# Fan-drive pump for large bulldozers

**Who needs it and why**
Makers of large tracked bulldozers drive the radiator fan with oil. They need a variable displacement axial piston pump that delivers only the flow that holds the pressure asked for by an electrical signal, so a cold engine doesn't drive a fan at full speed. Volume: 400 a year.

**Output**
- At least 170 L/min at 2,000 rpm, the highest speed; clockwise, seen on the shaft end
- Continuous work at up to 280 bar, the rating of the fan motor and hoses
- Drive torque no more than 550 N m
- Must fill from a vented tank through a long hose

**Control**
- 24 V, at most 1 A, through a sealed two-pin plug
- Lost signal means full cooling
- A separate pressure limit, set by hand and locked, from 100 to 280 bar

**What it fits**
- Gear case: SAE J744 C two-bolt, pilot 127 x 12.7 mm, bolts 181 mm apart
- Splined hub: 17 teeth, 12/24 pitch, 30 degrees; the shaft reaches 62 mm beyond the mounting face
- Suction hose from above: SAE J518 code 61, 2 1/2 inch
- Delivery hose from below: SAE J518 code 62, 1 1/4 inch
- Case drain: SAE J1926, 1 1/16-12, with up to 2 bar in the line
- Room: 410 mm behind the mounting face, 310 mm wide, 290 mm high with any lifting gear
- Mass: no more than 60 kg dry; lifted in by crane

**Surroundings and service**
- Mud, dust and washing down
- Electrical control parts and shaft seal can be changed without opening the pump's case

**Maker**
A hydraulics firm with turning, milling, gear cutting, grinding, honing, lapping, welding and sheet-metal work; suppliers for sand, die and investment castings, forgings, sintered and moulded parts, springs, heat treatment, seals and bearings.

The designer's answer:

## From fan flow to nine pistons

170 L/min at 2,000 rpm is 85 cm³ a turn, or 92 if I allow 8% for leakage. The drive sets the upper end: with 8% lost to friction, 550 x 0.92 x 2π / 28 MPa gives 113.5 cm³. I aim near the lower end, because size and mass grow with displacement.

A bent-axis pump would do the work, but to vary it the whole barrel swings, and oil at 280 bar has to cross a moving joint. Its shaft also ends at the barrel, and I want a shaft tail to help the suction. I choose a straight barrel and a tilting swashplate.

Seven 25 mm pistons and nine 22 mm ones displace the same on a 92 mm circle. With seven, the flow ripples by about 2.5% instead of 1.5%, and each ball carries 13.7 kN instead of 10.6. I take nine. At 17 degrees the stroke is 92 x tan 17° = 28.1 mm, which makes 96 cm³ a turn.

On average 4.5 pistons are under pressure, so the swashplate takes 48 kN, and 53 kN when five are. With five, the tilt turns 53 x tan 17° = 16.2 kN of that sideways onto the barrel.

## Carrying the side load

A roller bearing round the barrel would take the side load directly. But the pistons that tilt the swashplate lie beside the barrel to save length, and only 2 mm separates the control piston from the 124 mm barrel. So the shaft carries the barrel. Its spline must reach past the plane of the piston balls, or the side load would tip the barrel off its valve plate. A thin nose on the barrel takes the spline 9.5 mm beyond that plane.

The shaft runs in two taper roller bearings. With the load 75 mm from the front rollers and 116 mm from the rear ones, bending is about 740 N m, or 109 MPa on the 41 mm spline root. At 466 N m the 32.5 mm neck behind the drive teeth sees 69 MPa in torsion. The shaft is 42CrMo4, induction-hardened and ground on its seats; its fatigue strength, with the notches at the spline roots and neck, must be worked out before release.

One spring inside the barrel does two jobs. It presses the barrel onto the valve plate and, through three pins and a ball guide, presses the retainer onto the slippers. Compressed 30 mm at 26.5 N/mm, it gives 795 N. I estimate that the slippers need 690 N at 2,000 rpm.

## Moving the swashplate against its own friction

The simplest actuator is one piston with a return spring. I estimate cradle friction at 250 N m or more, and at 80 mm from the pivot that asks for over 3 kN from a spring with 24 mm of travel. There is no room for it. I let delivery pressure do the returning: an 18 mm bias piston is always fed, and a 26 mm control piston opposite is fed only to reduce stroke. The bias spring then needs only 240 to 390 N, to put the pump on stroke at start.

At 280 bar the pair gives 570 to 620 N m on stroke and about 600 N m off stroke. To reduce friction, the slippers feed oil through a drilling in the swashplate to a pocket in the delivery side's bronze cradle shell.

## Pressure from a small current

The main spool is 8 mm across. Delivery pressure acts on one end and, through a 0.8 mm orifice, on the spring side, which a solenoid needle closes. When the needle lifts, that side drains, the spool rises and the control piston is fed. An inverse solenoid suits the fan: current unloads the needle, so a broken wire gives full pressure. The needle closes a 1.2 mm hole, which at 280 bar pushes with 32 N. A bought 18 W unit holds 35 N.

The hand-set limit has its own spool. At 8 mm its spring would need 1,400 N; at 4.5 mm, 445 N is enough, and that spring fits a 16 mm bore. One turn of the M10 x 1 screw changes the limit by 60 bar.

With the plain step in the valve body as its only stop, the screw could be turned in to 355 bar, 75 more than the hoses are rated for. A fixed stop wouldn't do either, because half a millimetre in the spring's length shifts the limit by 30 bar. So the spring seat has a rim, nominally 1.2 mm high, that meets the step at 280 bar. It starts 0.6 mm too high, which stops the screw at 214 to 274 bar. On each pump I read that pressure on a gauge and grind off 1 mm for every 60 bar that is missing.

## Filling from a vented tank

A geared charge pump would need its own relief valve. I put an 80 mm impeller on the shaft's tail, in the suction flow. Its rim moves at 0.040 m x 209 rad/s = 8.4 m/s, worth about 0.6 bar ideally. I count on 0.2 bar net after the ducts.

## Materials and making at 400 a year

The housing, port block, valve body and swashplate have cavities or shapes that suit sand casting, and 400 a year doesn't justify metal moulds. The housing is grey iron. It sees only 2 bar inside, but also carries the 76 kN that pulls the case apart, so the stress in its saddles and screw lugs has yet to be calculated. The port block has 280 bar behind its kidney slots and is ductile iron; on the delivery side I cut three short slots with wide bridges, which tie its inner wall. Castings get draft, fillets and stock on fitting faces.

The barrel is turned from ductile iron bar, so steel pistons can run in it without bushes. Pistons are turned hollow, nitrided and ground, with 0.03 mm play. Brass slippers are swaged over their balls, which needs a thin collar. The valve plate is aluminium bronze, lapped on both faces; its bridges are wider than a barrel port, so a port never spans two kidneys, and fine notches ahead of the kidneys soften the change of pressure. The retainer is laser-cut, then hardened and ground.

Bearings, seals, circlips, screws, plugs and the solenoid are bought, and their seats follow the catalogues.

## Closing the case once

Cup and shells go into the housing first, then the shaft, the swashplate and the finished rotating group, all from the rear. The port block gets its shim, rear cup, guides, valve plate and actuator pistons on the bench, and closes the case with four M16 screws. The shim sets 0.03 to 0.08 mm end play. Impeller and cover follow from behind, the shaft seal from the front, and the valve is bolted on as a unit.

Pistons and actuators together pull the case apart with up to 76 kN. The lower screw beside the control piston takes the most, about 27 kN, or 170 MPa on an M16.

## Against the brief

- **Flow:** 192 L/min swept, 177 with 8% lost; to be tested.
- **Rotation:** the valve plate's notches and the impeller's vanes are laid out for clockwise; met.
- **280 bar continuous:** not shown yet, since the stresses above leave out notches, alternating load and the screws' preload. These, the castings' stresses and the bearings' life need sums before release; endurance is to be tested. Keeping to the hoses' rating when the swashplate sticks is missed, since that takes a relief valve in the delivery line.
- **Torque:** 429 N m ideal, about 466 with losses; met by calculation.
- **Filling from a vented tank:** to be tested, since the 0.2 bar is an estimate.
- **Current and plug:** 18 W at 24 V is 0.75 A, with a sealed two-pin connector; met.
- **Pressure by signal:** the solenoid needle sets it; how closely the pump holds it is to be tested.
- **Lost signal:** full pressure; met by the inverse solenoid.
- **Hand-set limit:** 65 to 280 bar, where the spring seat's rim stops the screw, and locked by a nut; met.
- **Flange, hose ports and drain:** pilot 127 x 12.7 mm, bolts 181 mm apart; suction on top with bolts 50.8 x 88.9 mm apart, delivery below with 31.8 x 66.7; drain 1 1/16-12; met.
- **Drive spline:** 17 teeth, 12/24 pitch, 30 degrees, ending 62 mm beyond the face; met.
- **Drain line at 2 bar:** the shaft seal is rated 5 bar; met.
- **Room:** 371 mm behind the face, 280 wide, 274 high over the lifting eye; met.
- **Mass:** 51.7 kg; met.
- **Lifting by crane:** the M12 eye is rated 340 kg. In a bolt hole of the suction flange it would sit up to 131 mm behind the centre of mass, and the pump would hang with its shaft end low. So the housing has a tapped boss for it. The housing's 19.2 kg lie about 95 mm behind the mounting face, the port block's 13.2 kg about 278 and the other 19.3 kg about 176, which puts the centre of mass, and the boss, at 172 mm. An error of 10 mm would tilt the pump by less than 4 degrees; met by calculation.
- **Mud and washing:** painted castings and sealed joints; to be tested.
- **Service:** coil, valve and shaft seal come off with the case closed; met, but the coil needs the full 290 mm of height to clear its tube.

Some weak spots stay open, above all the one that could burst a hose. The spring's margin over the slippers is gone at about 2,150 rpm, so overspeed must be prevented. I still have to ask the buyer whether the drive can reach that speed; if so, the barrel needs a stronger spring. If the cradle pocket gets no oil and friction reaches 0.17, I estimate 590 N m on average, and 630 with five pistons under pressure, against the 600 available off stroke. A swashplate that sticks there lets the pressure climb unchecked, so before release the delivery line must get a relief valve for the full 192 L/min. It has to open above the working 280 bar, so whether the hoses and fan motor bear its pressure at full flow must still be checked. At low pressure, the control piston needs 14 bar just to overcome the bias spring, plus friction, so the lowest steady pressure has to be measured. The model still lacks the relief valve.

design.py (build123d, millimetres) builds the pieces and their assembly, and ends with product, the parts list, where each made piece names the folder of its shop programs. Its other words: bodies: what moves as one, the first standing still; joins: how the copies of a body hold; joints: a tree, each at 0 in the pose drawn; after: joints that move first; holds_by: the pair that keeps a setting, or hand, or load; flexible: thin and springy; stops: copies that meet at the end of a range; loops: pins that close a linkage; springs: their two ends; order: each copy with the way it comes from, and how far; show: about six seconds of the product at work; stands: false if it is held, hung or bolted down; mounted: what a wall, door or bench holds; comes_out: pulls right out; part_of: the larger machine; yearly: how many are made in a year; spec: the ratings, loads, sizes and flows of such a product; turn: leaves its place by turning. Part 1 of 3:

FILE: design.py
"""Variable displacement axial piston pump: 96 cm3 a turn, 280 bar, with charge impeller and electric pressure control."""

import math
from collections import namedtuple

from build123d import *

# Pump coordinates: x runs along the shaft from the mounting face, and the valve lies toward -y.

UP = (Align.CENTER, Align.CENTER, Align.MIN)
DOWN = (Align.CENTER, Align.CENTER, Align.MAX)
FORE, AFT, ABOVE, BELOW, NEAR, FAR = (1, 0, 0), (-1, 0, 0), (0, 0, 1), (0, 0, -1), (0, -1, 0), (0, 1, 0)
Holes = namedtuple("Holes", "places way d depth pitch", defaults=[None])  # with a pitch they are tapped
Bearing = namedtuple("Bearing", "bore od width cone cup count angle lean apex")
Spline = namedtuple("Spline", "teeth module angle")  # involute, with a flat root
Spring = namedtuple("Spring", "wire outer coils free fitted")


def polar(r, angle):
    return r * math.cos(math.radians(angle)), r * math.sin(math.radians(angle))


def four(a, b):
    return [(a, b), (-a, b), (-a, -b), (a, -b)]


def chord(r, z):
    """The diameter of a sphere at z from its middle."""
    return 2 * math.sqrt(r * r - z * z)


AXIS_HEIGHT, DRAFT, STOCK = 101, 1.5, 3
BREAK, FINE_BREAK = 0.5, 0.2  # chamfers on the cut edges that a hand meets
FIT, SPOOL_FIT, TIGHT, SNUG = 0.03, 0.012, 0.03, 0.02  # play of pistons, and of spools; interference of bearings, and of small pieces in iron

# Mounting flange, SAE J744 C two-bolt
PILOT_D, PILOT_L, BOLT_SPAN, BOLT_SLOT, BOLT_SEAT = 127, 12.7, 181, 17.5, (40, 30)  # the seat takes a 24 ring spanner
FLANGE = [(105, 27), (57, 74.5), (0, 76)]  # outlines are the (y, z) corners of one quarter
EAR_T, FLANGE_T, RECESS_D, RECESS_X = 22, 30, 111, 6

# Housing
JOINT_X, RIM_X, NOSE_X = -236, -224, -93
BODY = [(107, 32), (80, 53), (54, 94), (0, 96)]
NOSE = [(NOSE_X, BODY), (-68, [(101, 32), (76, 51), (50, 88), (0, 90)]), (-59, [(90, 28), (68, 45), (44, 76), (0, 78)])]
NECK = [(-20, [(78, 30), (52, 70), (0, 71.5)]), (-38, [(73, 24), (46, 67), (0, 68.5)]), (-62, [(76, 24), (42, 69), (0, 70.5)])]
RIM = [(108, 31), (90, 43), (86, 62), (57, 97), (0, 99)]
RIB, RIB_W = [(-25, 72), (-60, 87), (-72, 98), (-116, 98), (-132, 92)], 42  # (x, z)
CASE_BOLTS, CASE_BOLT, LUG_R, LUG_END_X = four(64, 64), (16, 45), 15, -192
NAME_PLATE_HOLES = Holes([(-175 + x, -BODY[0][0], z) for x, z in four(15.5, 23)], FAR, 2.5, 5)
LIFT_SEAT, LIFT_BOSS_D, LIFT_FOOT_R = (-172, 0, 120), 36, 8  # the lifting eye stands above the pump's centre of mass
LIFT_THREAD = Holes([LIFT_SEAT], BELOW, 12, 22, 1.75)
DRAIN_D, DRAIN_PITCH, DRAIN_DEPTH, DRAIN_SEATS, DRAIN_CONE, DRAIN_CONE_L, DRAIN_CONE_ANGLE = 26.99, 2.117, 20, (45, 48), 29.2, 3.3, 15  # SAE J1926-1, 1 1/16-12 UN
DRAINS = TOP_DRAIN, SIDE_DRAIN = Plane((-95, 0, 96), z_dir=ABOVE), Plane((-180, *polar(110, 224)), x_dir=FORE, z_dir=(0, -1, -1))
DRAIN_BOSS = (40, 3)  # the side drain is plugged, the top one takes the line to the tank
DRAIN_RIDGE = [(-76, -48), (-83.5, -67), (-67, -83.5), (-50, -85), (-50, -48)]  # (y, z); it runs from the rim to that boss
MOUTH = [(98, 24), (74, 44), (49.5, 53), (49.5, 74), (0, 76)]
ROOM = [(98, 26), (72, 46), (60, 64), (47, 84), (0, 86)]
FLOOR, FLOOR_X = [(88, 26), (66, 43), (54, 58), (40, 74), (0, 77)], -70
CHEEK_POCKET_X, CHEEK_POCKET_Y, CHEEK_POCKET_R, CRADLE_Z, STOP_Y, STOP_D = -68, 58, 16, 72, 73, 18
DOWELS, DOWEL, DOWEL_SLOT = [(25, 87), (-12, -87)], (8, 20), 9

# Bearings and shaft seal
FRONT_BEARING = Bearing(50, 90, 24.75, 23, 19, 20, 16, 14.1, -126.6)  # ISO 355, 32210
REAR_BEARING = Bearing(30, 62, 21.25, 20, 17, 16, 13.9, 11.9, -98.2)  # ISO 355, 32206
FRONT_CUP_X, REAR_CUP_X, SHIM = -36, -250.5, (50, 62, 1)  # the shim is chosen for 0.03 to 0.08 of end play
CAGE_ROOM, CUP_START, CUP_PLAY = (78, 12), 0.2, 0.015  # a puller gets behind the front cup; the rear one (H7) lifts off its shim by hand
SEAL_D, SEAL_OD, SEAL_W, SEAL_X, SEAL_STOP, SEAL_LEAD_IN = 45, 62, 7, -0.5, (56, -7.8), (64, 2.5)  # DIN 3760
CLIP_T, CLIP_SLOT, CLIP_DEPTH = 2, 2.15, 1.5  # DIN 472

# Rotating group
COUNT, PITCH_R, PISTON_D, TILT, PIVOT_X = 9, 46, 22, 17, -124
PISTON_L, PISTON_SHOULDER, PISTON_BORE, PISTON_FEED = 78, 12, (12, 62), 3
BALL_R, BALL_FLAT, BALL_NECK, NECK_SLOPE, NECK_R, SOCKET_R = 8, 7.5, 10, 48, 3, 8.025
SLIPPER_D, SLIPPER_NECK, SLIPPER_H, SLIPPER_T, SLIPPER_LIP = 29, 20, 15, 4, (16.4, -4.2)
SLIPPER_POCKET, SLIPPER_WELL, SLIPPER_FEED = (14.5, 0.6), (7, 8.5), 2
RETAINER_D, RETAINER_T, RETAINER_R, RETAINER_HOLE = 128, 4.5, 47, 25
GUIDE_R, GUIDE_FRONT, GUIDE_BACK, GUIDE_HOLLOW = 31.5, 18, -6, (52.5, 11.5)
BARREL_D, BARREL_L, BARREL_X, BARREL_NECK = 124, 82, -228.5, (66, 94)
BARREL_NOSE = (52, 114)  # its spline reaches past the pistons' balls, so that their side load doesn't tip the barrel
CYLINDER_DEPTH, LAND, LAND_H, SPRING_BORE, BARREL_CLIP_Z = 71, (78, 106), 0.8, (62, 72), 4.5
RUN_OUT, RUN_OUT_L = 0.6, 4  # blind bores are wider at their floors, where the hone or reamer runs out
PUSH_PIN, PUSH_PIN_HOLE, PUSH_PINS, WASHER = (5, 28), 5.2, [polar(28.75, a) for a in (60, 180, 300)], (50, 61.85, 3)
KIDNEY_W, PORT_ARC, BRIDGE_ARC, SLOT_ARC, SLOT_STEP = 9, 15, 50, 31, 49.5
PLATE_D, PLATE_BORE, PLATE_T, PLATE_PIN, PLATE_PIN_HOLE = 118, 62.1, 8, (5, 16), (5.2, 4.5)
PLATE_LAND, PLATE_RELIEF = (80, 107), 0.5  # oil behind this narrow land can't lift the plate; the inner relief drains to suction
NOTCH_W, NOTCH_DEPTH, NOTCH_ARC = 2.4, 1.3, 17  # a notch opens as the kidney before it shuts

# Shaft
DRIVE_SPLINE = Spline(17, 25.4 / 12, 30)  # SAE J744 C-C, 1 1/2 inch, 17 teeth, 12/24 pitch
SHAFT_END_X, DRIVE_SPLINE_X, SEAL_SEAT_X, SPLINE_PLAY = 62, 28, 4, 0.05
END_TAP, END_SINK = Holes([(0, 0, SHAFT_END_X)], BELOW, 11.11, 28, 1.814), 15  # 7/16-14 UNC
BARREL_SPLINE, BARREL_SPLINE_X = Spline(22, 2, 25), (-146, -106)
COLLAR, TAIL_D, TAIL_PLAY, TAIL_END_X = (58, -65), 26, 0.15, -339  # the narrow gap round the tail parts the case from the inlet

# Swashplate, cradle and actuators
JOURNAL_R, JOURNAL_Z = 48, (46, 70)
SWASH = [(91, 11), (49, JOURNAL_Z[0])]
SWASH_BACK, SWASH_TIP, SWASH_BORE = 52, (80, 28), (60, 78)
CRADLE_R, SHELL_ARC, SHELL_Z, SHELL_SINK, SHELL_SCREW, SHELL_SCREW_HEAD, SHELL_SCREW_ANGLE = 53, 90, (46.3, 69), 9.8, (4, 12), 8.96, 20
POCKET_ARC, POCKET_W, POCKET_DEPTH, POCKET_END_D = (-30, 2), 13, 0.8, 25
CRADLE_FEED_D, CRADLE_FEED_Y = 2.5, (-47.5, -53)
THRUST_Y, THRUST_Z, THRUST_COLLAR, THRUST_SHANK = 82, 3, (18, 1.2), (10, 10)  # the balls stay within 2.5 of the actuators' axes
ACTUATOR_Y, GUIDE_THREAD, GUIDE_HEX, GUIDE_BORE, FEED_D = 80, (16, 1.5, 20), (28.575, 8), 8, 6
CONTROL_D, CONTROL_OD, CONTROL_L, CONTROL_GUIDE_L = 26, 32, 66, 69
BIAS_D, BIAS_OD, BIAS_L, BIAS_GUIDE_L, BIAS_HEAD_T, BIAS_SPIGOT_L, BIAS_ROOT_R, CROWN = 18, 23, 78, 93, 6, 20, 2, 6

# Port block and charge pump
GASKET_T = 0.5
BLOCK_X = JOINT_X - GASKET_T
BLOCK_RIM_X, BLOCK_SEAT_X, BLOCK_LUG_X, REAR_X, REAR_R, HEAD_ROOM = -253, -257, -267, -353, 65, (26, 60)
PORT_Z, TOWER_W, TOWER_X, SPARE_BOSS = 101, 116, (-321, -314, -303), (-330, -50, 35)  # the hose flanges clear the housing's rim
COVER_RIM_T, COVER_BOSS, COVER_BOLTS, COVER_BOLT, COVER_SCALLOP, PRY_GROOVE = 7, (116, 18), four(41, 41), (6, 20), 12, (125, 1.2)
COVER_SPIGOT, COVER_GROOVE, COVER_GROOVE_Z, COVER_LEAD_IN = (91.9, 10), (87.2, 4), -3, 95
SUCTION_X, SUCTION_D, THROAT_X, THROAT_D = -278, 63, -284, 44  # SAE J518 code 61, 2 1/2 inch
SUCTION_BOLTS = [(SUCTION_X + x, y, PORT_Z) for x, y in four(25.4, 44.45)]
DELIVERY_X, DELIVERY_D, DELIVERY_END_Z = -272, 32, -41  # SAE J518 code 62, 1 1/4 inch
DELIVERY_BOLTS = [(DELIVERY_X + x, y, -PORT_Z) for x, y in four(15.9, 33.35)]
SUCTION_W, SUCTION_DEPTH, DELIVERY_DEPTH, BLOCK_SLOT_ARC, BRANCH_D, FEED_RIB_R = 13, 12, 26, 22, 14, 10
EYE_D, EYE_X, CHAMBER_D, CHAMBER_X, RING_R, RING_X, INLET_WALL = 50, -262, 92, -314, 56, (-333, -312), 6
GALLERY = (12, 168), [(-244, 38), (-244, 54), (-266, 54), (-266, 38)]  # arc and (x, r) corners
DUCTS = (-5, 185), [(-257, 32), (-257, 55), (-322, 55), (-322, 41), (-308, 41), (-308, 32)]
IMPELLER_D, IMPELLER_BORE, IMPELLER_HUB, IMPELLER_X, DISC_T = 80, 20, (30, 22), -335, 5
VANES, VANE_T, VANE_H, VANE = 6, 3, 15.5, [polar(24, 0), polar(31, 26), polar(38, 45)]  # curved backward
KEY, KEYWAY, TAIL_CLIP, TAIL_SLOT = (6, 14), (3.5, 2.8), (19, 1.2), 1.3  # DIN 6885 and DIN 471

# Control valve; its origin is the middle of the pad on the port block
VALVE_X, PAD_Y, PAD = -280, -112, (29, 28)
INNER_Y, OUTER_Y, VALVE_R, VALVE_Z, VALVE_HEAD, GAUGE_Z, GAUGE_BOSS_D = -18.5, -47, 12.5, (-24, 61), (40, 33), 41, 18
BOLT_STEP, VALVE_BOLT, EAR_SEAT = 16.5, (6, 12), 11.5
EARS = [(BOLT_STEP, 9.5, 23), (-BOLT_STEP, 8.5, 8)]  # x, radius and height of each pair
SOLENOID_THREAD, PLUG_THREAD, GAUGE_THREAD, ADJUSTER = (20, 1), (18, 1), (10, 1), (10, 1, 35)
PLUG_HEX, PLUG_L, SEALING_RING, LOCK_NUT, NUT_RING = (22.225, 5), 8.5, (18.2, 22, 1.5), (16, 5), (10.2, 14, 1)
CAP_HEX, CAP_TOP, CAP_DEPTH = (15.875, 14), (15, 20), 15
TUBE_D, TUBE_FOOT, TUBE_HEX, TUBE_TOP, COIL, COIL_NUT, CONNECTOR_ANGLE = 19, (28, 2), (24, 12), 77, (38, 51), (30, 21), 212
P_Z, A_Z, LINK_Z, T_Z, RETURN_Z = -12, 0, 9, 18, 51.5  # delivery, control piston, between the spools, drain, pilot drain
WAY_D, PAD_RING, PAD_RING_SEAT, SPOOL_STROKE, SPOOL_END_Z, ADJUSTER_Z = 4, (6, 1.5), (9, 1.15), 1.6, -15, 50
TUBE_RING, TUBE_RING_SEAT, EXPANDER_L, EXPANDER_DEPTH = (20, 2), (25, 1.55), 4.5, 1.5
MAIN_D, MAIN_STEM, MAIN_HEAD, MAIN_FLOOR_Z, MAIN_BORE, ORIFICE = 8, 5.5, (11, 2), 26, (3.5, 26), 0.8
CUT_OFF_D, CUT_OFF_STEM, CUT_OFF_COLLAR, CUT_OFF_BALL_Z, CUT_OFF_FEED, CUT_OFF_FEED_Z = 4.5, 3.5, (7.5, 1.5), 23, 1.5, 3
BALANCE_W, BALANCE_DEPTH, WAY_BEYOND = 0.8, 0.3, 3  # grooves in the lands, and drillings that go on past them, even the pressure out
SPRING_ROOM_D, SPRING_PLATE_Z, SEAT_T, SEAT_STEM_D, SEAT_D, SEAT_FLATS, CUP_D, CUP_ANGLE = 16, 20, 2, 8.5, 16.8, 14, 5, 118
ADJUST_OUT, SEAT_RIM = 3.6, (15.6, 1.2)  # outward to 65 bar; inward the spring seat's rim, ground for each pump, meets a step in the body at 280
PILOT_SEAT_D, PILOT_SEAT_Z, PILOT_SKIRT, PILOT_LEAD_IN = 12, (41.5, 49.5), (9, 11), 12.6
PILOT_FLOOR_Z, THREAD_END_Z = 49, 51.5  # the solenoid's drained cavity stays clear of the gauge port, which is under pressure
PILOT_RING, PILOT_GROOVE, PILOT_RING_Z, PILOT_HOLE, NEEDLE_D, NEEDLE_LIFT = (9, 1.5), (9.6, 2), 46, 1.2, 4, 0.6

# What follows from the sizes above
LEAN = math.radians(TILT)
STROKE = 2 * PITCH_R * math.tan(LEAN)
ANGLES = [360 * k / COUNT for k in range(COUNT)]
SUCTION_ARC, DELIVERY_ARC = [(start + BRIDGE_ARC / 2, start + 180 - BRIDGE_ARC / 2) for start in (0, 180)]
DELIVERY_SLOTS = [(DELIVERY_ARC[0] + SLOT_STEP * k, DELIVERY_ARC[0] + SLOT_STEP * k + SLOT_ARC) for k in range(3)]
NOTCHES = [(end, end + NOTCH_ARC) for _, end in (SUCTION_ARC, DELIVERY_ARC)]
FRONT_CONE_X, REAR_CONE_X = FRONT_CUP_X - FRONT_BEARING.width, REAR_CUP_X + REAR_BEARING.width
HUB_X, KEY_X = IMPELLER_X + IMPELLER_HUB[1], IMPELLER_X + IMPELLER_HUB[1] / 2
RETAINER_Z = SLIPPER_H - SLIPPER_T - RETAINER_T
SHELL_R, SHELL_W, SHELL_MIDDLES = JOURNAL_R + FIT / 2, SHELL_Z[1] - SHELL_Z[0], (sum(SHELL_Z) / 2, -sum(SHELL_Z) / 2)
STOPS = [(PIVOT_X + SWASH_BACK, y) for y in (-STOP_Y, STOP_Y)]  # zero and full stroke
THRUST_BALLS = [(PIVOT_X + y * math.sin(LEAN) + THRUST_Z * math.cos(LEAN), y * math.cos(LEAN) - THRUST_Z * math.sin(LEAN)) for y in (-THRUST_Y, THRUST_Y)]
CONTROL_X, BIAS_X, ZERO_X = THRUST_BALLS[0][0] - SLIPPER_H, THRUST_BALLS[1][0] - SLIPPER_H, PIVOT_X + THRUST_Z - SLIPPER_H  # the crowns at full stroke, and at none
FRONT_WASHER_X, REAR_WASHER_X = PIVOT_X + GUIDE_BACK - PUSH_PIN[1] - WASHER[2], BARREL_X + BARREL_CLIP_Z + CLIP_T
VALVE_TOP, MAIN_TOP, CUT_OFF_TOP = VALVE_Z[1], MAIN_FLOOR_Z + MAIN_HEAD[1], SPRING_PLATE_Z + SEAT_T
VALVE_BOLTS = [(x, -height, z) for x, _, height in EARS for z in (BOLT_STEP, -BOLT_STEP)]
GAUGES = [(VALVE_HEAD[0] / 2, y, GAUGE_Z) for y in (INNER_Y, OUTER_Y)]

# Springs
BARREL_SPRING = Spring(6, 61, 3, 88, FRONT_WASHER_X - REAR_WASHER_X - WASHER[2])
BIAS_SPRING = Spring(3.5, 31, 12, 150, BIAS_X - BIAS_HEAD_T - BLOCK_X - GUIDE_HEX[1])
MAIN_SPRING = Spring(1.3, 8.5, 5, 17, PILOT_SEAT_Z[0] - MAIN_TOP)
CUT_OFF_SPRING = Spring(3, 15, 5, 29.9, ADJUSTER_Z - SEAT_T - CUT_OFF_TOP)  # it opens at 280 bar, 60 bar a turn
CUT_OFF_LIFT = SPOOL_STROKE + SEAT_RIM[1]  # the spool has its whole stroke however far the seat's rim is ground
SEAT_STEM_L = (CUT_OFF_SPRING.fitted - CUT_OFF_LIFT) / 2  # the two stems keep the spring from going solid


def drill(places, way, d, depth, pitch=None):
    """Cuts holes from the part being built; under a thread the tap drill goes three pitches further."""
    with Locations(*[Plane(p, z_dir=way) for p in places]):
        Cylinder(d / 2, depth, align=UP, mode=Mode.SUBTRACT)
        if pitch:
            Cylinder((d - pitch) / 2, depth + 3 * pitch, align=UP, mode=Mode.SUBTRACT)


def sink(holes):
    """Chamfers the mouths of holes in the part being built."""
    with Locations(*[Plane(p, z_dir=holes.way) for p in holes.places]):
        Cone(holes.d / 2 + BREAK, holes.d / 2, BREAK, align=UP, mode=Mode.SUBTRACT)


def toward(start, end, d):
    """A slanted drilling between two points."""
    run = Vector(end) - Vector(start)
    return Holes([start], tuple(run.normalized()), d, run.length)


def turned(points):
    """Adds a round piece from the (diameter, z) corners of its outside; a third number is the radius of the arc that ends there, negative if it is hollow."""
    points = [(0, points[0][1])] * (points[0][0] > 0) + points + [(0, points[-1][1])] * (points[-1][0] > 0)
    with BuildSketch(Plane.XZ) as section:
        with BuildLine():
            for a, b in zip(points[-1:] + points, points):
                ends = (a[0] / 2, a[1]), (b[0] / 2, b[1])
                if len(b) == 3:
                    RadiusArc(*ends, b[2])
                else:
                    Line(*ends)
        make_face()
    revolve(section.sketch, Axis.Z)


def hexagon(across, z, height, mode=Mode.ADD):
    """A hexagon head or socket on the part being built."""
    with BuildSketch(Plane.XY.offset(z)) as flats:
        RegularPolygon(across / 2, 6, major_radius=False)
    extrude(flats.sketch, height, mode=mode)


def corners(quarter):
    """A quarter of an outline, mirrored both ways."""
    half = quarter + [(-y, z) for y, z in reversed(quarter) if y]
    return half + [(y, -z) for y, z in reversed(half)]


def outline(x, quarter, radius):
    """A face across the shaft, with round corners."""
    with BuildSketch(Plane.YZ.offset(x)) as section:
        Polygon(*corners(quarter), align=None)
        fillet([v for v in section.vertices() if abs(v.X) > 1], radius)
    return section.sketch.face()


def edges_at(part, x):
    return part.edges().filter_by(lambda e: abs(e.start_point().X - x) + abs(e.end_point().X - x) < 0.01)


def border(part, way):
    """The outer edges of the flat face that lies furthest along a way."""
    return part.faces().sort_by(Axis((0, 0, 0), way))[-1].outer_wire().edges()


def mouth_edges(part, plane, d):
    """Where a counterbore that stands on the plane breaks out of the casting."""
    on_wall = lambda p: p.Z > 0.1 and abs(math.hypot(p.X, p.Y) - d / 2) < 0.01
    return [edge for edge in part.edges() if on_wall(plane.to_local_coords(edge @ 0.5))]


def web(points, width, radius, y=0):
    """A drafted cast bar across the pump, from the (x, z) corners of its side view."""
    with BuildPart() as bar:
        with BuildSketch(Plane.XZ) as side:
            Polygon(*points, align=None)
            fillet(side.vertices(), radius)
        extrude(side.sketch, amount=width / 2 - y, dir=NEAR, taper=DRAFT)
        extrude(side.sketch, amount=width / 2 + y, dir=FAR, taper=DRAFT)
        ends = bar.edges().group_by(Axis.Y)
        fillet(ends[0] + ends[-1], radius / 2)
    return bar.part


def kidney(start, end, width):
    """A slot along the pistons' circle, in the sketch being built."""
    return SlotArc(Edge.make_circle(PITCH_R, start_angle=start, end_angle=end), width)


def spline_sizes(spline, hub=False):
    """Root and tip diameter of the shaft's teeth, or of the room for them in a hub."""
    teeth, module, _ = spline
    return (module * (teeth - 0.95), module * (teeth + 1.3)) if hub else (module * (teeth - 1.5), module * (teeth + 1))


def half_tooth(spline, d, play):
    """Half the angle that a tooth covers on the diameter d."""
    pitch_d = spline.module * spline.teeth
    involute = lambda d: math.tan(a := math.acos(pitch_d * math.cos(math.radians(spline.angle)) / d)) - a
    return math.degrees((math.pi * spline.module / 2 + play) / pitch_d + involute(pitch_d) - involute(d))


def spline_flanks(spline, hub=False):
    """Three points on each flank, all round."""
    root, tip = spline_sizes(spline, hub)
    rise = [(d / 2, half_tooth(spline, d, SPLINE_PLAY if hub else -SPLINE_PLAY)) for d in (root, (root + tip) / 2, tip)]
    return [[polar(r, 360 * (k + 0.5) / spline.teeth - side * half) for r, half in rise[::side]] for k in range(spline.teeth) for side in (1, -1)]


def spline_face(spline, hub=False):
    flanks = spline_flanks(spline, hub)
    with BuildSketch() as teeth:
        with BuildLine():
            for flank, following in zip(flanks, flanks[1:] + flanks[:1]):
                ThreePointArc(*flank)
                RadiusArc(flank[-1], following[0], -math.hypot(*following[0]))
        make_face()
    return teeth.sketch.face()


def stud(d, pitch, length):
    """Corners of a threaded end under a shoulder at z = 0, with its relief."""
    root = d - 1.6 * pitch
    return [(root, 0), (root, -2 * pitch), (d, -2.8 * pitch), (d, 0.8 * pitch - length), (root, -length)]


def lifting_boss():
    """Its foot flares out and ends just under the casting's top."""
    top, foot = LIFT_SEAT[2], BODY[-1][1] - 1.5
    with BuildPart(mode=Mode.PRIVATE) as boss:
        turned([
            (LIFT_BOSS_D - 2 * BREAK, top), (LIFT_BOSS_D, top - BREAK), (LIFT_BOSS_D, foot + polar(LIFT_FOOT_R, 60)[1]),
            (LIFT_BOSS_D + LIFT_FOOT_R, foot, -LIFT_FOOT_R), (LIFT_BOSS_D + LIFT_FOOT_R, foot - 4),
        ])
    return boss.part


def housing_casting():
    with BuildPart() as casting:
        extrude(outline(RIM_X, BODY, 9), NOSE_X - RIM_X, dir=FORE)
        loft([outline(x, quarter, 9) for x, quarter in NOSE], ruled=True)
        for station, radius in ((1, 7), (0, 20), (2, 5)):
            fillet(edges_at(casting, NOSE[station][0]), radius)
        loft([outline(x, quarter, 12) for x, quarter in NECK], ruled=True)
        fillet(casting.edges(Select.NEW), 4)
        fillet(edges_at(casting, NECK[1][0]), 25)
        for y, z in CASE_BOLTS:  # lugs round the blind threads
            with BuildPart() as lug:
                with Locations(Plane((RIM_X, y, z), z_dir=FORE)):
                    Cylinder(LUG_R, LUG_END_X - RIM_X, align=UP)
                fillet(edges_at(lug, LUG_END_X), 12)
            fillet([edge for edge in casting.edges(Select.NEW) if edge.center().X > RIM_X + 0.1], 5)
        with BuildPart() as flange:
            extrude(outline(0, FLANGE, 11), FLANGE_T, dir=AFT)
            with BuildSketch():  # it thickens from the ears to the middle
                tip = FLANGE[0][0] + 1
                Polygon((0, -tip), (0, tip), (-EAR_T - 1, tip), (-FLANGE_T, 0), (-EAR_T - 1, -tip), align=None)
            extrude(amount=PILOT_D, both=True, mode=Mode.INTERSECT)
            fillet([edge for edge in flange.edges() if edge.center().X < -EAR_T and edge.length < PILOT_D], 3)
        extrude(outline(JOINT_X, RIM, 7), RIM_X - JOINT_X, dir=FORE)
        loft([outline(RIM_X, RIM, 7), outline(RIM_X + 9, [(0.9 * y, 0.9 * z) for y, z in RIM], 7)], ruled=True)
        add(web(RIB + [(x, -z) for x, z in reversed(RIB)], RIB_W, 8))
        with BuildSketch(Plane.YZ.offset(RIM_X)) as ridge:
            Polygon(*DRAIN_RIDGE, align=None)
            fillet(ridge.vertices(), 4)
        extrude(amount=SIDE_DRAIN.origin.X - RIM_X, dir=FORE)
        with BuildSketch(SIDE_DRAIN.offset(DRAIN_BOSS[1])):
            Circle(DRAIN_BOSS[0] / 2)
        with BuildSketch(SIDE_DRAIN.offset(-16)):  # the drain's boss runs out along the draw of the mould
            with Locations((0, -9)):
                Ellipse(DRAIN_BOSS[0] / 2 + 3, DRAIN_BOSS[0] / 2 + 10.5)
        loft()
        with Locations((LIFT_SEAT[0], 0, 0)):
            add(lifting_boss())
    return casting.part


def saddles():
    """They carry the shells; as cast."""
    with BuildPart() as seats:
        with BuildSketch(Plane.XY.offset(SHELL_Z[0] - STOCK)):
            reach, half = polar(CRADLE_R, SHELL_ARC / 2 + 1)
            Polygon((PIVOT_X + reach, -half), (FLOOR_X + 8, -half - 6), (FLOOR_X + 8, half + 6), (PIVOT_X + reach, half), align=None)
            with Locations((PIVOT_X, 0)):
                Circle(CRADLE_R - STOCK, mode=Mode.SUBTRACT)
        extrude(amount=ROOM[-1][1] - SHELL_Z[0] + STOCK)
        mirror(about=Plane.XY)
    return seats.part


def housing_room(stock=0):
    stations = (JOINT_X - stock, MOUTH), (LUG_END_X - 6, MOUTH), (LUG_END_X + 10, ROOM), (NOSE_X, ROOM), (FLOOR_X, FLOOR)
    with BuildPart() as room:
        loft([outline(x, quarter, 5) for x, quarter in stations], ruled=True)
        add(saddles(), mode=Mode.SUBTRACT)
        drill([(x - stock, y, 0) for x, y in STOPS], FORE, STOP_D, -FLOOR_X)
        drill([TOP_DRAIN.origin], BELOW, DRAIN_BOSS[0], DRAIN_DEPTH)
    return room.part


HOUSING_BORES = [
    Holes([(RECESS_X, 0, 0)], AFT, SEAL_STOP[0], RECESS_X - FRONT_CUP_X),
    Holes([(RECESS_X, 0, 0)], AFT, SEAL_OD, RECESS_X - SEAL_STOP[1]),
    Holes([(CHEEK_POCKET_X, 0, 0)], FORE, CAGE_ROOM[0], FRONT_CUP_X + CAGE_ROOM[1] - CHEEK_POCKET_X),
    Holes([(CHEEK_POCKET_X, 0, 0)], FORE, FRONT_BEARING.od - TIGHT, FRONT_CUP_X - CHEEK_POCKET_X),
    Holes([(CHEEK_POCKET_X, 0, 0)], FORE, FRONT_BEARING.od + CUP_START, FRONT_CUP_X - FRONT_BEARING.cup - 1 - CHEEK_POCKET_X),
    *[Holes([tuple(drain.offset(10).origin)], tuple(-drain.z_dir), d, 10) for drain, d in zip(DRAINS, DRAIN_SEATS)],
]
SHELL_SCREW_WAY = (*polar(1, SHELL_SCREW_ANGLE), 0)
HOUSING_PIN = Holes([(JOINT_X, *DOWELS[0])], FORE, DOWEL[0], 11)
HOUSING_HOLES = [
    *[Holes([tuple(drain.origin)], tuple(-drain.z_dir), DRAIN_D, 40, DRAIN_PITCH) for drain in DRAINS],
    Holes([(JOINT_X, *p) for p in CASE_BOLTS], FORE, CASE_BOLT[0], 28, 2),
    Holes([tuple(Vector(PIVOT_X, 0, z) + Vector(SHELL_SCREW_WAY) * (CRADLE_R - 1)) for z in SHELL_MIDDLES], SHELL_SCREW_WAY, SHELL_SCREW[0], 11, 0.7),
]


def drain_mouth():
    """The O-ring's cone, with a broken edge above it and 45 degrees down to the thread."""
    cone = lambda depth: (DRAIN_CONE - 2 * depth * math.tan(math.radians(DRAIN_CONE_ANGLE)), -depth)
    with BuildPart(mode=Mode.PRIVATE) as mouth:
        turned([(cone(FINE_BREAK)[0] + 2 * FINE_BREAK, 0), cone(FINE_BREAK), cone(DRAIN_CONE_L), (cone(DRAIN_CONE_L)[0] - 2, -DRAIN_CONE_L - 1)])
    return mouth.part


def make_housing():
    with BuildPart() as housing:
        add(housing_casting())
        with Locations(Plane.YZ):
            Cylinder(PILOT_D / 2, PILOT_L, align=UP)
        chamfer(edges_at(housing, PILOT_L), 1)
        with Locations(Plane.YZ.offset(RECESS_X)):
            Cone(RECESS_D / 2 - PILOT_L + RECESS_X, RECESS_D / 2, PILOT_L - RECESS_X, align=UP, mode=Mode.SUBTRACT)
        add(housing_room(), mode=Mode.SUBTRACT)
        with BuildSketch(Plane.YZ.offset(CHEEK_POCKET_X)):  # room for the swashplate between the saddles
            RectangleRounded(2 * CHEEK_POCKET_Y, 2 * SHELL_Z[0], CHEEK_POCKET_R)
        extrude(amount=-25, mode=Mode.SUBTRACT)
        with BuildSketch(Plane.YZ):
            with GridLocations(BOLT_SPAN + BOLT_SEAT[0], 0, 2, 1):
                SlotCenterToCenter(BOLT_SEAT[0], BOLT_SLOT)
        extrude(amount=-FLANGE_T, mode=Mode.SUBTRACT)
        slot_ends = housing.edges(Select.NEW).filter_by(Axis.X)
        mounting_face = housing.faces().filter_by(Plane.YZ).filter_by_position(Axis.X, -BREAK, BREAK)[0]
        chamfer([*mounting_face.outer_wire().edges(), *slot_ends, *border(housing, AFT)], BREAK)
        for side in (1, -1):
            with BuildSketch(Plane.XZ.offset(side * (BOLT_SPAN - BOLT_SEAT[0]) / 2)):  # flat seat for the bolt's washer
                with Locations((-EAR_T - BOLT_SEAT[1] / 2, 0)):
                    RectangleRounded(BOLT_SEAT[1], BOLT_SEAT[0] + 4, 5)
            extrude(amount=side * BOLT_SEAT[0], mode=Mode.SUBTRACT)
            chamfer(housing.edges(Select.NEW), BREAK)
        with Locations(Plane.YZ.offset(RECESS_X)):
            Cone(SEAL_OD / 2, SEAL_LEAD_IN[0] / 2, SEAL_LEAD_IN[1], align=DOWN, mode=Mode.SUBTRACT)
        with Locations(*DRAINS):
            add(drain_mouth(), mode=Mode.SUBTRACT)
        drill([(SEAL_X, 0, 0)], FORE, SEAL_OD + 2 * CLIP_DEPTH, CLIP_SLOT)
        drill([(PIVOT_X, 0, -CRADLE_Z)], ABOVE, 2 * CRADLE_R, 2 * CRADLE_Z)
        with BuildSketch(Plane.YZ.offset(JOINT_X)):  # one dowel centres the port block, the other only keeps it from turning
            with Locations(DOWELS[1]):
                SlotOverall(DOWEL_SLOT, DOWEL[0], rotation=90)
        extrude(amount=HOUSING_PIN.depth, mode=Mode.SUBTRACT)
        for holes in (*HOUSING_BORES, HOUSING_PIN, *HOUSING_HOLES, NAME_PLATE_HOLES, LIFT_THREAD):
            drill(*holes)
        for holes in (NAME_PLATE_HOLES, LIFT_THREAD):
            sink(holes)
        spot_face = housing.faces().filter_by(SIDE_DRAIN).sort_by(Axis(SIDE_DRAIN.origin, SIDE_DRAIN.z_dir))[-1]
        chamfer([*spot_face.outer_wire().edges(), *mouth_edges(housing, TOP_DRAIN, DRAIN_SEATS[0])], BREAK)
    return housing.part


def make_gasket():
    with BuildPart() as gasket:
        extrude(outline(0, RIM, 7), GASKET_T, dir=AFT)
        extrude(outline(0, MOUTH, 5), GASKET_T, dir=AFT, mode=Mode.SUBTRACT)
        drill([(0, *p) for p in CASE_BOLTS], AFT, CASE_BOLT[0] + 1, GASKET_T)
        drill([(0, *p) for p in DOWELS], AFT, DOWEL[0] + 0.5, GASKET_T)
    return gasket.part


TAPPING = polar(PITCH_R, DELIVERY_ARC[0])  # here the valve draws its oil from the delivery kidney
BIAS_FEED = toward((VALVE_X - 1, -7, -PORT_Z), (VALVE_X - 1, ACTUATOR_Y, 0), FEED_D)  # drilled through the delivery port
BRANCHES = [toward((DELIVERY_X + 2, -5 * side, -PORT_Z), (BLOCK_X - DELIVERY_DEPTH, *polar(PITCH_R, 270 + 58 * side)), BRANCH_D) for side in (1, -1)]  # likewise


def block_casting(stock=0):
    """The port block's outside, with stock on its machined faces."""
    front, top, side = BLOCK_X + stock, PORT_Z + stock, RIM[0][0] + 1
    with BuildPart() as casting:
        extrude(outline(front, RIM, 7), front - BLOCK_LUG_X + 4, dir=AFT)
        with BuildSketch():
            Polygon((front, -side), (front, side), (BLOCK_LUG_X, side), (BLOCK_LUG_X - 3, 0), (BLOCK_LUG_X, -side), align=None)
        extrude(amount=side, both=True, mode=Mode.INTERSECT)
        with BuildSketch(Plane.XZ.offset(ACTUATOR_Y + 14)):  # the rim is thin between the lugs
            with Locations((BLOCK_RIM_X - 20, 0)):
                RectangleRounded(40, 96, 6)
        relief = extrude(amount=20, taper=-DRAFT, mode=Mode.SUBTRACT)
        mirror(relief, Plane.XZ, mode=Mode.SUBTRACT)
        tower = [(RIM_X, PORT_Z + 18), (TOWER_X[0], PORT_Z + 18), (TOWER_X[1], 0), (TOWER_X[2], -30), (TOWER_X[2], -PORT_Z - 18), (RIM_X, -PORT_Z - 18)]
        add(web(tower, TOWER_W, 10))
        add(web([(VALVE_X + 3 + x, z) for x, z in four(*PAD)], 218, 8, y=-14))
        with Locations(Plane.YZ.offset(BLOCK_LUG_X)):
            Cylinder(REAR_R, BLOCK_LUG_X - REAR_X + stock, align=DOWN)
        with Locations(Plane(BIAS_FEED.places[0], z_dir=BIAS_FEED.way).offset(TOWER_W / 2)):  # a rib covers this drilling
            Cylinder(FEED_RIB_R, BIAS_FEED.depth + FEED_D / 2 - TOWER_W / 2, align=UP)
        with BuildPart() as boss:
            with Locations(Plane(SPARE_BOSS, z_dir=FORE)):
                Cylinder(10, 26, align=UP)
            fillet(edges_at(boss, SPARE_BOSS[0]), 8)
        with Locations((front, PAD_Y - stock, 0)):
            Box(-REAR_X, -3 * PAD_Y, 2 * top, align=(Align.MAX, Align.MIN, Align.CENTER), mode=Mode.INTERSECT)
    return casting.part


def charge_ways():
    """Cored: a ring chamber round the impeller, two ducts from it past the inlet, and a gallery behind the suction kidney."""
    with BuildPart() as ways:
        for (start, end), points in (GALLERY, DUCTS):
            with BuildSketch(Plane.XY.rotated((start, 0, 0))) as section:
                Polygon(*points, align=None)
                fillet(section.vertices(), 3)
            revolve(axis=Axis.X, revolution_arc=end - start)
        with BuildSketch(Plane.XY.shift_origin((THROAT_X, 0, 0))):
            Circle(THROAT_D / 2 + INLET_WALL)
            Rectangle(THROAT_D, THROAT_D / 2 + 2 * INLET_WALL, align=(Align.MAX, Align.CENTER))
        extrude(amount=REAR_R, mode=Mode.SUBTRACT)
        with BuildPart() as ring:
            with Locations(Plane.YZ.offset(RING_X[0])):
                Cylinder(RING_R, RING_X[1] - RING_X[0], align=UP)
            fillet(ring.edges().filter_by(GeomType.CIRCLE), 5)
            drill([(RING_X[0], 0, 0)], FORE, IMPELLER_D, RING_X[1] - RING_X[0])
    return ways.part


BLOCK_SLOTS = [DELIVERY_ARC[0] + (DELIVERY_ARC[1] - DELIVERY_ARC[0] - BLOCK_SLOT_ARC) * k / 2 for k in range(3)]  # wide bridges between them tie the inner wall
BLOCK_KIDNEYS = [(SUCTION_ARC, SUCTION_W, SUCTION_DEPTH), *[((start, start + BLOCK_SLOT_ARC), KIDNEY_W, DELIVERY_DEPTH) for start in BLOCK_SLOTS]]
SUCTION, DELIVERY = Holes([(SUCTION_X, 0, PORT_Z)], BELOW, SUCTION_D, 36), Holes([(DELIVERY_X, 0, -PORT_Z)], ABOVE, DELIVERY_D, PORT_Z + DELIVERY_END_Z)
PORT_THREADS = [Holes(SUCTION_BOLTS, BELOW, 12, 24, 1.75), Holes(DELIVERY_BOLTS, ABOVE, 14, 25, 2)]
BLOCK_BORES = [
    Holes([(BLOCK_X, 0, 0)], AFT, REAR_BEARING.od + CUP_PLAY, BLOCK_X - REAR_CUP_X + SHIM[2]),
    Holes([(BLOCK_X, 0, 0)], AFT, TAIL_D + TAIL_PLAY, BLOCK_X - EYE_X),
    Holes([(REAR_X, 0, 0)], FORE, CHAMBER_D, CHAMBER_X - REAR_X),
    Holes([(REAR_X, 0, 0)], FORE, EYE_D, EYE_X - REAR_X),
    SUCTION,
    Holes([(THROAT_X, 0, PORT_Z)], BELOW, THROAT_D, PORT_Z),
    *BRANCHES,
    DELIVERY,
    Holes([(BLOCK_SEAT_X - HEAD_ROOM[1], *p) for p in CASE_BOLTS], FORE, *HEAD_ROOM),
]
BLOCK_PINS = [Holes([(BLOCK_X, *p) for p in DOWELS], AFT, DOWEL[0], 10), Holes([(BLOCK_X, PITCH_R, 0)], AFT, PLATE_PIN[0], 12)]
BLOCK_HOLES = [
    Holes([(BLOCK_X, *p) for p in CASE_BOLTS], AFT, 17.5, BLOCK_X - BLOCK_SEAT_X),
    Holes([(BLOCK_X, y, 0) for y in (ACTUATOR_Y, -ACTUATOR_Y)], AFT, FEED_D, BLOCK_X - VALVE_X + 5),
    Holes([(BLOCK_X, y, 0) for y in (ACTUATOR_Y, -ACTUATOR_Y)], AFT, GUIDE_THREAD[0], GUIDE_THREAD[2] + 3, GUIDE_THREAD[1]),
    Holes([(BLOCK_X, -ACTUATOR_Y, T_Z)], AFT, 5, BLOCK_X - VALVE_X + 3),  # the valve drains into the case
    Holes([(REAR_X, *p) for p in COVER_BOLTS], FORE, COVER_BOLT[0], 15, 1),
    Holes([(VALVE_X + x, PAD_Y, z) for x, _, z in VALVE_BOLTS], FAR, VALVE_BOLT[0], 14, 1),
    Holes([(VALVE_X, PAD_Y, z) for z in (A_Z, T_Z)], FAR, WAY_D, -PAD_Y - ACTUATOR_Y),
    Holes([(BLOCK_X, *TAPPING)], AFT, GUIDE_BORE, BLOCK_X - VALVE_X + 4),
]
BLOCK_FEEDS = [toward((VALVE_X, PAD_Y - 0.3, P_Z), (VALVE_X, *TAPPING), WAY_D), BIAS_FEED]


def make_port_block():
    with BuildPart() as block:
        add(block_casting())
        chamfer([edge for way in (FORE, AFT, BELOW, NEAR) for edge in border(block, way)], BREAK)
        split(bisect_by=Plane.XY.offset(PORT_Z - BREAK), keep=Keep.BOTTOM)  # the same chamfer round the suction pad
        pad = block.faces().sort_by(Axis.Z)[-1]
        loft([pad, Pos(0, 0, BREAK) * scale(pad, 1 - 2 * BREAK / TOWER_W, about=pad.center(), mode=Mode.PRIVATE)], ruled=True)
        add(charge_ways(), mode=Mode.SUBTRACT)
        for arc, width, depth in BLOCK_KIDNEYS:
            with BuildSketch(Plane.YZ.offset(BLOCK_X)):
                kidney(*arc, width)
            extrude(amount=-depth, mode=Mode.SUBTRACT)
        with Locations(Plane.YZ.offset(REAR_X)):
            Cone(COVER_LEAD_IN / 2, CHAMBER_D / 2, (COVER_LEAD_IN - CHAMBER_D) / 2, align=UP, mode=Mode.SUBTRACT)
        for holes in (*BLOCK_BORES, *BLOCK_PINS, *BLOCK_HOLES, *PORT_THREADS, *BLOCK_FEEDS):
            drill(*holes)
        for holes in (SUCTION, DELIVERY, *PORT_THREADS):
            sink(holes)
        chamfer([edge for p in CASE_BOLTS for edge in mouth_edges(block, Plane((BLOCK_SEAT_X, *p), z_dir=AFT), HEAD_ROOM[0])], BREAK)
    return block.part


COVER_OUTSIDE = [(COVER_BOSS[0] - 2, COVER_BOSS[1]), (COVER_BOSS[0], COVER_BOSS[1] - 1), (COVER_BOSS[0], COVER_RIM_T), (2 * REAR_R - 2, COVER_RIM_T), (2 * REAR_R, COVER_RIM_T - 1)]
COVER_INSIDE = [
    (2 * REAR_R, PRY_GROOVE[1] + BREAK), (2 * (REAR_R - BREAK), PRY_GROOVE[1]), PRY_GROOVE, (PRY_GROOVE[0], BREAK), (PRY_GROOVE[0] - 2 * BREAK, 0),
    (COVER_SPIGOT[0], 0), (COVER_SPIGOT[0], 1 - COVER_SPIGOT[1]), (COVER_SPIGOT[0] - 2, -COVER_SPIGOT[1]),
]


def make_cover():
    with BuildPart() as cover:
        turned(COVER_OUTSIDE + COVER_INSIDE)
        with Locations((0, 0, COVER_GROOVE_Z)):
            Cylinder(CHAMBER_D / 2, COVER_GROOVE[1], align=DOWN, mode=Mode.SUBTRACT)
            Cylinder(COVER_GROOVE[0] / 2, COVER_GROOVE[1], align=DOWN)
        drill([(*p, COVER_RIM_T) for p in COVER_BOLTS], ABOVE, COVER_SCALLOP, COVER_BOSS[1])
        with Locations(*[(*p, COVER_BOSS[1]) for p in COVER_BOLTS]):
            Cone(COVER_SCALLOP / 2, COVER_SCALLOP / 2 + BREAK, BREAK, align=DOWN, mode=Mode.SUBTRACT)
        drill([(*p, 0) for p in COVER_BOLTS], ABOVE, 6.6, COVER_RIM_T)
    return cover.part


def make_impeller():
    with BuildPart() as impeller:
        Cylinder(IMPELLER_D / 2, DISC_T, align=UP)
        Cylinder(IMPELLER_HUB[0] / 2, IMPELLER_HUB[1], align=UP)
        with BuildSketch(Plane.XY.offset(DISC_T)):
            with PolarLocations(0, VANES):
                SlotArc(Edge.make_three_point_arc(*VANE), VANE_T)
        extrude(amount=VANE_H)
        with BuildSketch():
            Circle(IMPELLER_BORE / 2)
            Rectangle(IMPELLER_BORE / 2 + KEYWAY[1], KEY[0], align=(Align.MIN, Align.CENTER))
        extrude(amount=IMPELLER_HUB[1], mode=Mode.SUBTRACT)
    return impeller.part


DRIVE_ROOT, DRIVE_TIP = spline_sizes(DRIVE_SPLINE)
BARREL_ROOT, BARREL_TIP = spline_sizes(BARREL_SPLINE)
SPLINES = [(DRIVE_SPLINE, DRIVE_SPLINE_X - 3, SHAFT_END_X), (BARREL_SPLINE, BARREL_SPLINE_X[0] - 3, BARREL_SPLINE_X[1] + 3)]
SHAFT = [  # (diameter, x) from the drive end; each spline runs out over a neck under its root
    (DRIVE_ROOT, SHAFT_END_X), (DRIVE_TIP, SHAFT_END_X - 2), (DRIVE_TIP, DRIVE_SPLINE_X), (DRIVE_ROOT - 0.3, DRIVE_SPLINE_X - 3),
    (DRIVE_ROOT - 0.3, SEAL_SEAT_X + 4), (SEAL_D - 3.5, SEAL_SEAT_X), (SEAL_D, SEAL_SEAT_X - 4), (SEAL_D, FRONT_CUP_X + 1),
    (FRONT_BEARING.bore + TIGHT, FRONT_CUP_X - 1.5), (FRONT_BEARING.bore + TIGHT, FRONT_CONE_X),
    (COLLAR[0] - 2 * BREAK, FRONT_CONE_X), (COLLAR[0], FRONT_CONE_X - BREAK), COLLAR,
    (BARREL_ROOT - 0.3, COLLAR[1] - 6), (BARREL_ROOT - 0.3, BARREL_SPLINE_X[1] + 3), (BARREL_TIP, BARREL_SPLINE_X[1]),
    (BARREL_TIP, BARREL_SPLINE_X[0]), (BARREL_ROOT - 0.3, BARREL_SPLINE_X[0] - 3), (BARREL_ROOT - 0.3, REAR_CONE_X + BREAK), (BARREL_ROOT - 0.3 - 2 * BREAK, REAR_CONE_X),
    (REAR_BEARING.bore + TIGHT, REAR_CONE_X), (REAR_BEARING.bore + TIGHT, REAR_CUP_X + 1.5), (TAIL_D, REAR_CUP_X), (TAIL_D, HUB_X + 2),
    (TAIL_D - 2, HUB_X), (IMPELLER_BORE - FIT, HUB_X), (IMPELLER_BORE - FIT, TAIL_END_X + 1), (IMPELLER_BORE - 2, TAIL_END_X),
]


def make_shaft():
    with BuildPart() as shaft:
        turned(SHAFT)
        for spline, start, end in SPLINES:
            with BuildSketch(Plane.XY.offset(start)):
                Circle(COLLAR[0] / 2)
                add(spline_face(spline), mode=Mode.SUBTRACT)
            extrude(amount=end - start, mode=Mode.SUBTRACT)
        flank_ends = shaft.edges().filter_by(GeomType.BSPLINE).filter_by_position(Axis.Z, SHAFT_END_X - 2, SHAFT_END_X)
        root_ends = shaft.edges().group_by(Axis.Z)[-1].sort_by(SortBy.LENGTH)[:DRIVE_SPLINE.teeth]
        chamfer([*flank_ends, *root_ends], FINE_BREAK)
        with Locations((0, 0, IMPELLER_X)):
            Cylinder(IMPELLER_BORE / 2, TAIL_SLOT, align=DOWN, mode=Mode.SUBTRACT)
            Cylinder(TAIL_CLIP[0] / 2, TAIL_SLOT, align=DOWN)
        with BuildSketch(Plane.YZ.offset(IMPELLER_BORE / 2 - KEYWAY[0])):
            with Locations((0, KEY_X)):
                SlotOverall(KEY[1], KEY[0], rotation=90)
        extrude(amount=KEY[0], mode=Mode.SUBTRACT)
        drill(*END_TAP)
        with Locations((0, 0, SHAFT_END_X)):
            Cone(0, END_SINK / 2, END_SINK / 2, align=DOWN, mode=Mode.SUBTRACT)
    return shaft.part


BARREL_FRONT = [BARREL_NOSE, (BARREL_NOSE[0], BARREL_NECK[1]), BARREL_NECK, (BARREL_NECK[0], BARREL_L), (BARREL_D - 2, BARREL_L), (BARREL_D, BARREL_L - 1)]
BARREL_BACK = [(BARREL_D, LAND_H + 1), (BARREL_D - 2, LAND_H), (LAND[1], LAND_H), (LAND[1], 0)]
CYLINDERS = Holes([(*polar(PITCH_R, a), BARREL_L) for a in ANGLES], BELOW, PISTON_D, CYLINDER_DEPTH)
PUSH_PIN_HOLES = Holes([(*p, BARREL_NECK[1]) for p in PUSH_PINS], BELOW, PUSH_PIN_HOLE, BARREL_NECK[1] - SPRING_BORE[1] + 3)


def make_barrel():
    with BuildPart() as barrel:
        turned(BARREL_FRONT + BARREL_BACK)
        drill([(0, 0, 0)], ABOVE, LAND[0], LAND_H)
        drill([(0, 0, 0)], ABOVE, *SPRING_BORE)
        drill([(0, 0, BARREL_CLIP_Z)], ABOVE, SPRING_BORE[0] + 2 * CLIP_DEPTH, CLIP_SLOT)
        extrude(spline_face(BARREL_SPLINE, hub=True), BARREL_NOSE[1], dir=ABOVE, mode=Mode.SUBTRACT)
        drill(*CYLINDERS)
        drill([(x, y, z - CYLINDER_DEPTH) for x, y, z in CYLINDERS.places], ABOVE, PISTON_D + RUN_OUT, RUN_OUT_L)
        drill(*PUSH_PIN_HOLES)
        with BuildSketch():
            for a in ANGLES:
                kidney(a - PORT_ARC / 2, a + PORT_ARC / 2, KIDNEY_W)
        extrude(amount=BARREL_L - CYLINDER_DEPTH, mode=Mode.SUBTRACT)
    return barrel.part


BALL_END = polar(BALL_R, -NECK_SLOPE)  # here a cone leads from the ball to its neck
NECK_Z = BALL_END[1] - (BALL_END[0] - BALL_NECK / 2) / math.tan(math.radians(NECK_SLOPE))
BALL = [  # the origin is its middle; a radius leads from the neck to the shoulder
    (chord(BALL_R, BALL_FLAT), BALL_FLAT), (2 * BALL_END[0], BALL_END[1], BALL_R), (BALL_NECK, NECK_Z),
    (BALL_NECK + NECK_R, NECK_Z - polar(NECK_R, 60)[1], -NECK_R),
]
PISTON = [*BALL, (PISTON_D - FIT, -PISTON_SHOULDER), (PISTON_D - FIT, 1 - PISTON_L), (PISTON_D - 1.5, -PISTON_L)]


def make_piston():
    with BuildPart() as piston:
        turned(PISTON)
        drill([(0, 0, -PISTON_L)], ABOVE, *PISTON_BORE)
        drill([(0, 0, BALL_FLAT)], BELOW, PISTON_FEED, PISTON_L)
    return piston.part


SLIPPER = [(SLIPPER_D, SLIPPER_H), (SLIPPER_D, SLIPPER_H - SLIPPER_T), (SLIPPER_NECK, SLIPPER_H - SLIPPER_T), (SLIPPER_NECK, 0)]
SWAGED_LIP = [SLIPPER_LIP, (chord(SOCKET_R, SLIPPER_LIP[1]), SLIPPER_LIP[1]), (2 * SOCKET_R, 0, -SOCKET_R)]
SOCKET = [(SLIPPER_WELL[0], chord(SOCKET_R, SLIPPER_WELL[0] / 2) / 2, -SOCKET_R), SLIPPER_WELL]


def make_slipper(lip=SWAGED_LIP):
    """The origin is the middle of the ball, over which the lip is swaged. Nine run on the swashplate, two on the actuators' crowns."""
    with BuildPart() as slipper:
        turned(SLIPPER + lip + SOCKET)
        drill([(0, 0, SLIPPER_H)], BELOW, *SLIPPER_POCKET)
        drill([(0, 0, SLIPPER_H)], BELOW, SLIPPER_FEED, SLIPPER_H)
    return slipper.part


def make_retainer():
    with BuildPart() as retainer:
        with BuildSketch(Plane.XY.offset(RETAINER_Z)):
            Circle(RETAINER_D / 2)
            with PolarLocations(RETAINER_R, COUNT):
                Circle(RETAINER_HOLE / 2, mode=Mode.SUBTRACT)
        extrude(amount=RETAINER_T)
        Sphere(GUIDE_R + FIT, mode=Mode.SUBTRACT)
    return retainer.part


BALL_GUIDE = [(chord(GUIDE_R, GUIDE_FRONT), GUIDE_FRONT), (2 * GUIDE_R, 0, GUIDE_R), (chord(GUIDE_R, GUIDE_BACK), GUIDE_BACK, GUIDE_R)]


def make_ball_guide():
    with BuildPart() as guide:
        turned(BALL_GUIDE)
        drill([(0, 0, GUIDE_HOLLOW[1])], BELOW, GUIDE_HOLLOW[0], GUIDE_R)
        extrude(spline_face(BARREL_SPLINE, hub=True), GUIDE_R, both=True, mode=Mode.SUBTRACT)
    return guide.part


PLATE = [(PLATE_D, PLATE_T), (PLATE_D, PLATE_RELIEF), (PLATE_LAND[1], PLATE_RELIEF), (PLATE_LAND[1], 0)]

def make_valve_plate():
    with BuildPart() as plate:
        turned(PLATE)
        Hole(PLATE_BORE / 2)
        drill([(0, 0, 0)], ABOVE, PLATE_LAND[0], PLATE_RELIEF)
        with BuildSketch():
            for arc in (SUCTION_ARC, *DELIVERY_SLOTS):
                kidney(*arc, KIDNEY_W)
        extrude(amount=PLATE_T, mode=Mode.SUBTRACT)
        with BuildSketch(Plane.XY.offset(PLATE_T)):  # notches soften the change of pressure where a port arrives
            for arc in NOTCHES:
                kidney(*arc, NOTCH_W)
        extrude(amount=-NOTCH_DEPTH, mode=Mode.SUBTRACT)
        drill([(PITCH_R, 0, 0)], ABOVE, *PLATE_PIN_HOLE)
    return plate.part


SWASH_HEEL = Plane(Vector(math.sin(LEAN), 0, math.cos(LEAN)) * SWASH_BACK, z_dir=(math.sin(LEAN), 0, math.cos(LEAN)))
SWASH_CORNER = Plane((-SWASH_TIP[0], 0, SWASH_BACK), z_dir=(SWASH_TIP[1] - SWASH_BACK, 0, SWASH[0][0] - SWASH_TIP[0]))
THRUST_HOLES = Holes([(x, 0, SLIPPER_H) for x in (THRUST_Y, -THRUST_Y)], ABOVE, THRUST_SHANK[0], 18)
CRADLE_FEED = toward((0, CRADLE_FEED_Y[0], SLIPPER_H - 0.5), (0, CRADLE_FEED_Y[1], JOURNAL_R + 0.5), CRADLE_FEED_D)  # from the slippers' track to the shell's pocket


def swash_bore():
    """A cone, as cast: it clears the shaft at full tilt."""
    return Pos(0, 0, SLIPPER_H) * Cone(SWASH_BORE[0] / 2, SWASH_BORE[1] / 2, SWASH_BACK - SLIPPER_H, align=UP, mode=Mode.PRIVATE)


def make_swashplate():
    """The origin is the pivot, y the pivot's axis. The flat back meets one stop, the slanted heel the other."""
    with BuildPart() as swash:
        with BuildSketch():
            Polygon(*corners(SWASH), align=None)
        extrude(amount=SWASH_BACK)
        with BuildSketch(Plane.XZ):
            Circle(JOURNAL_R)
        extrude(amount=JOURNAL_Z[1], both=True)
        split(bisect_by=Plane.XY.offset(SLIPPER_H))
        for plane in (SWASH_HEEL, SWASH_CORNER):
            split(bisect_by=plane, keep=Keep.BOTTOM)
        add(swash_bore(), mode=Mode.SUBTRACT)
        drill(*THRUST_HOLES)
        drill(*CRADLE_FEED)
    return swash.part


THRUST_H = SLIPPER_H - THRUST_Z
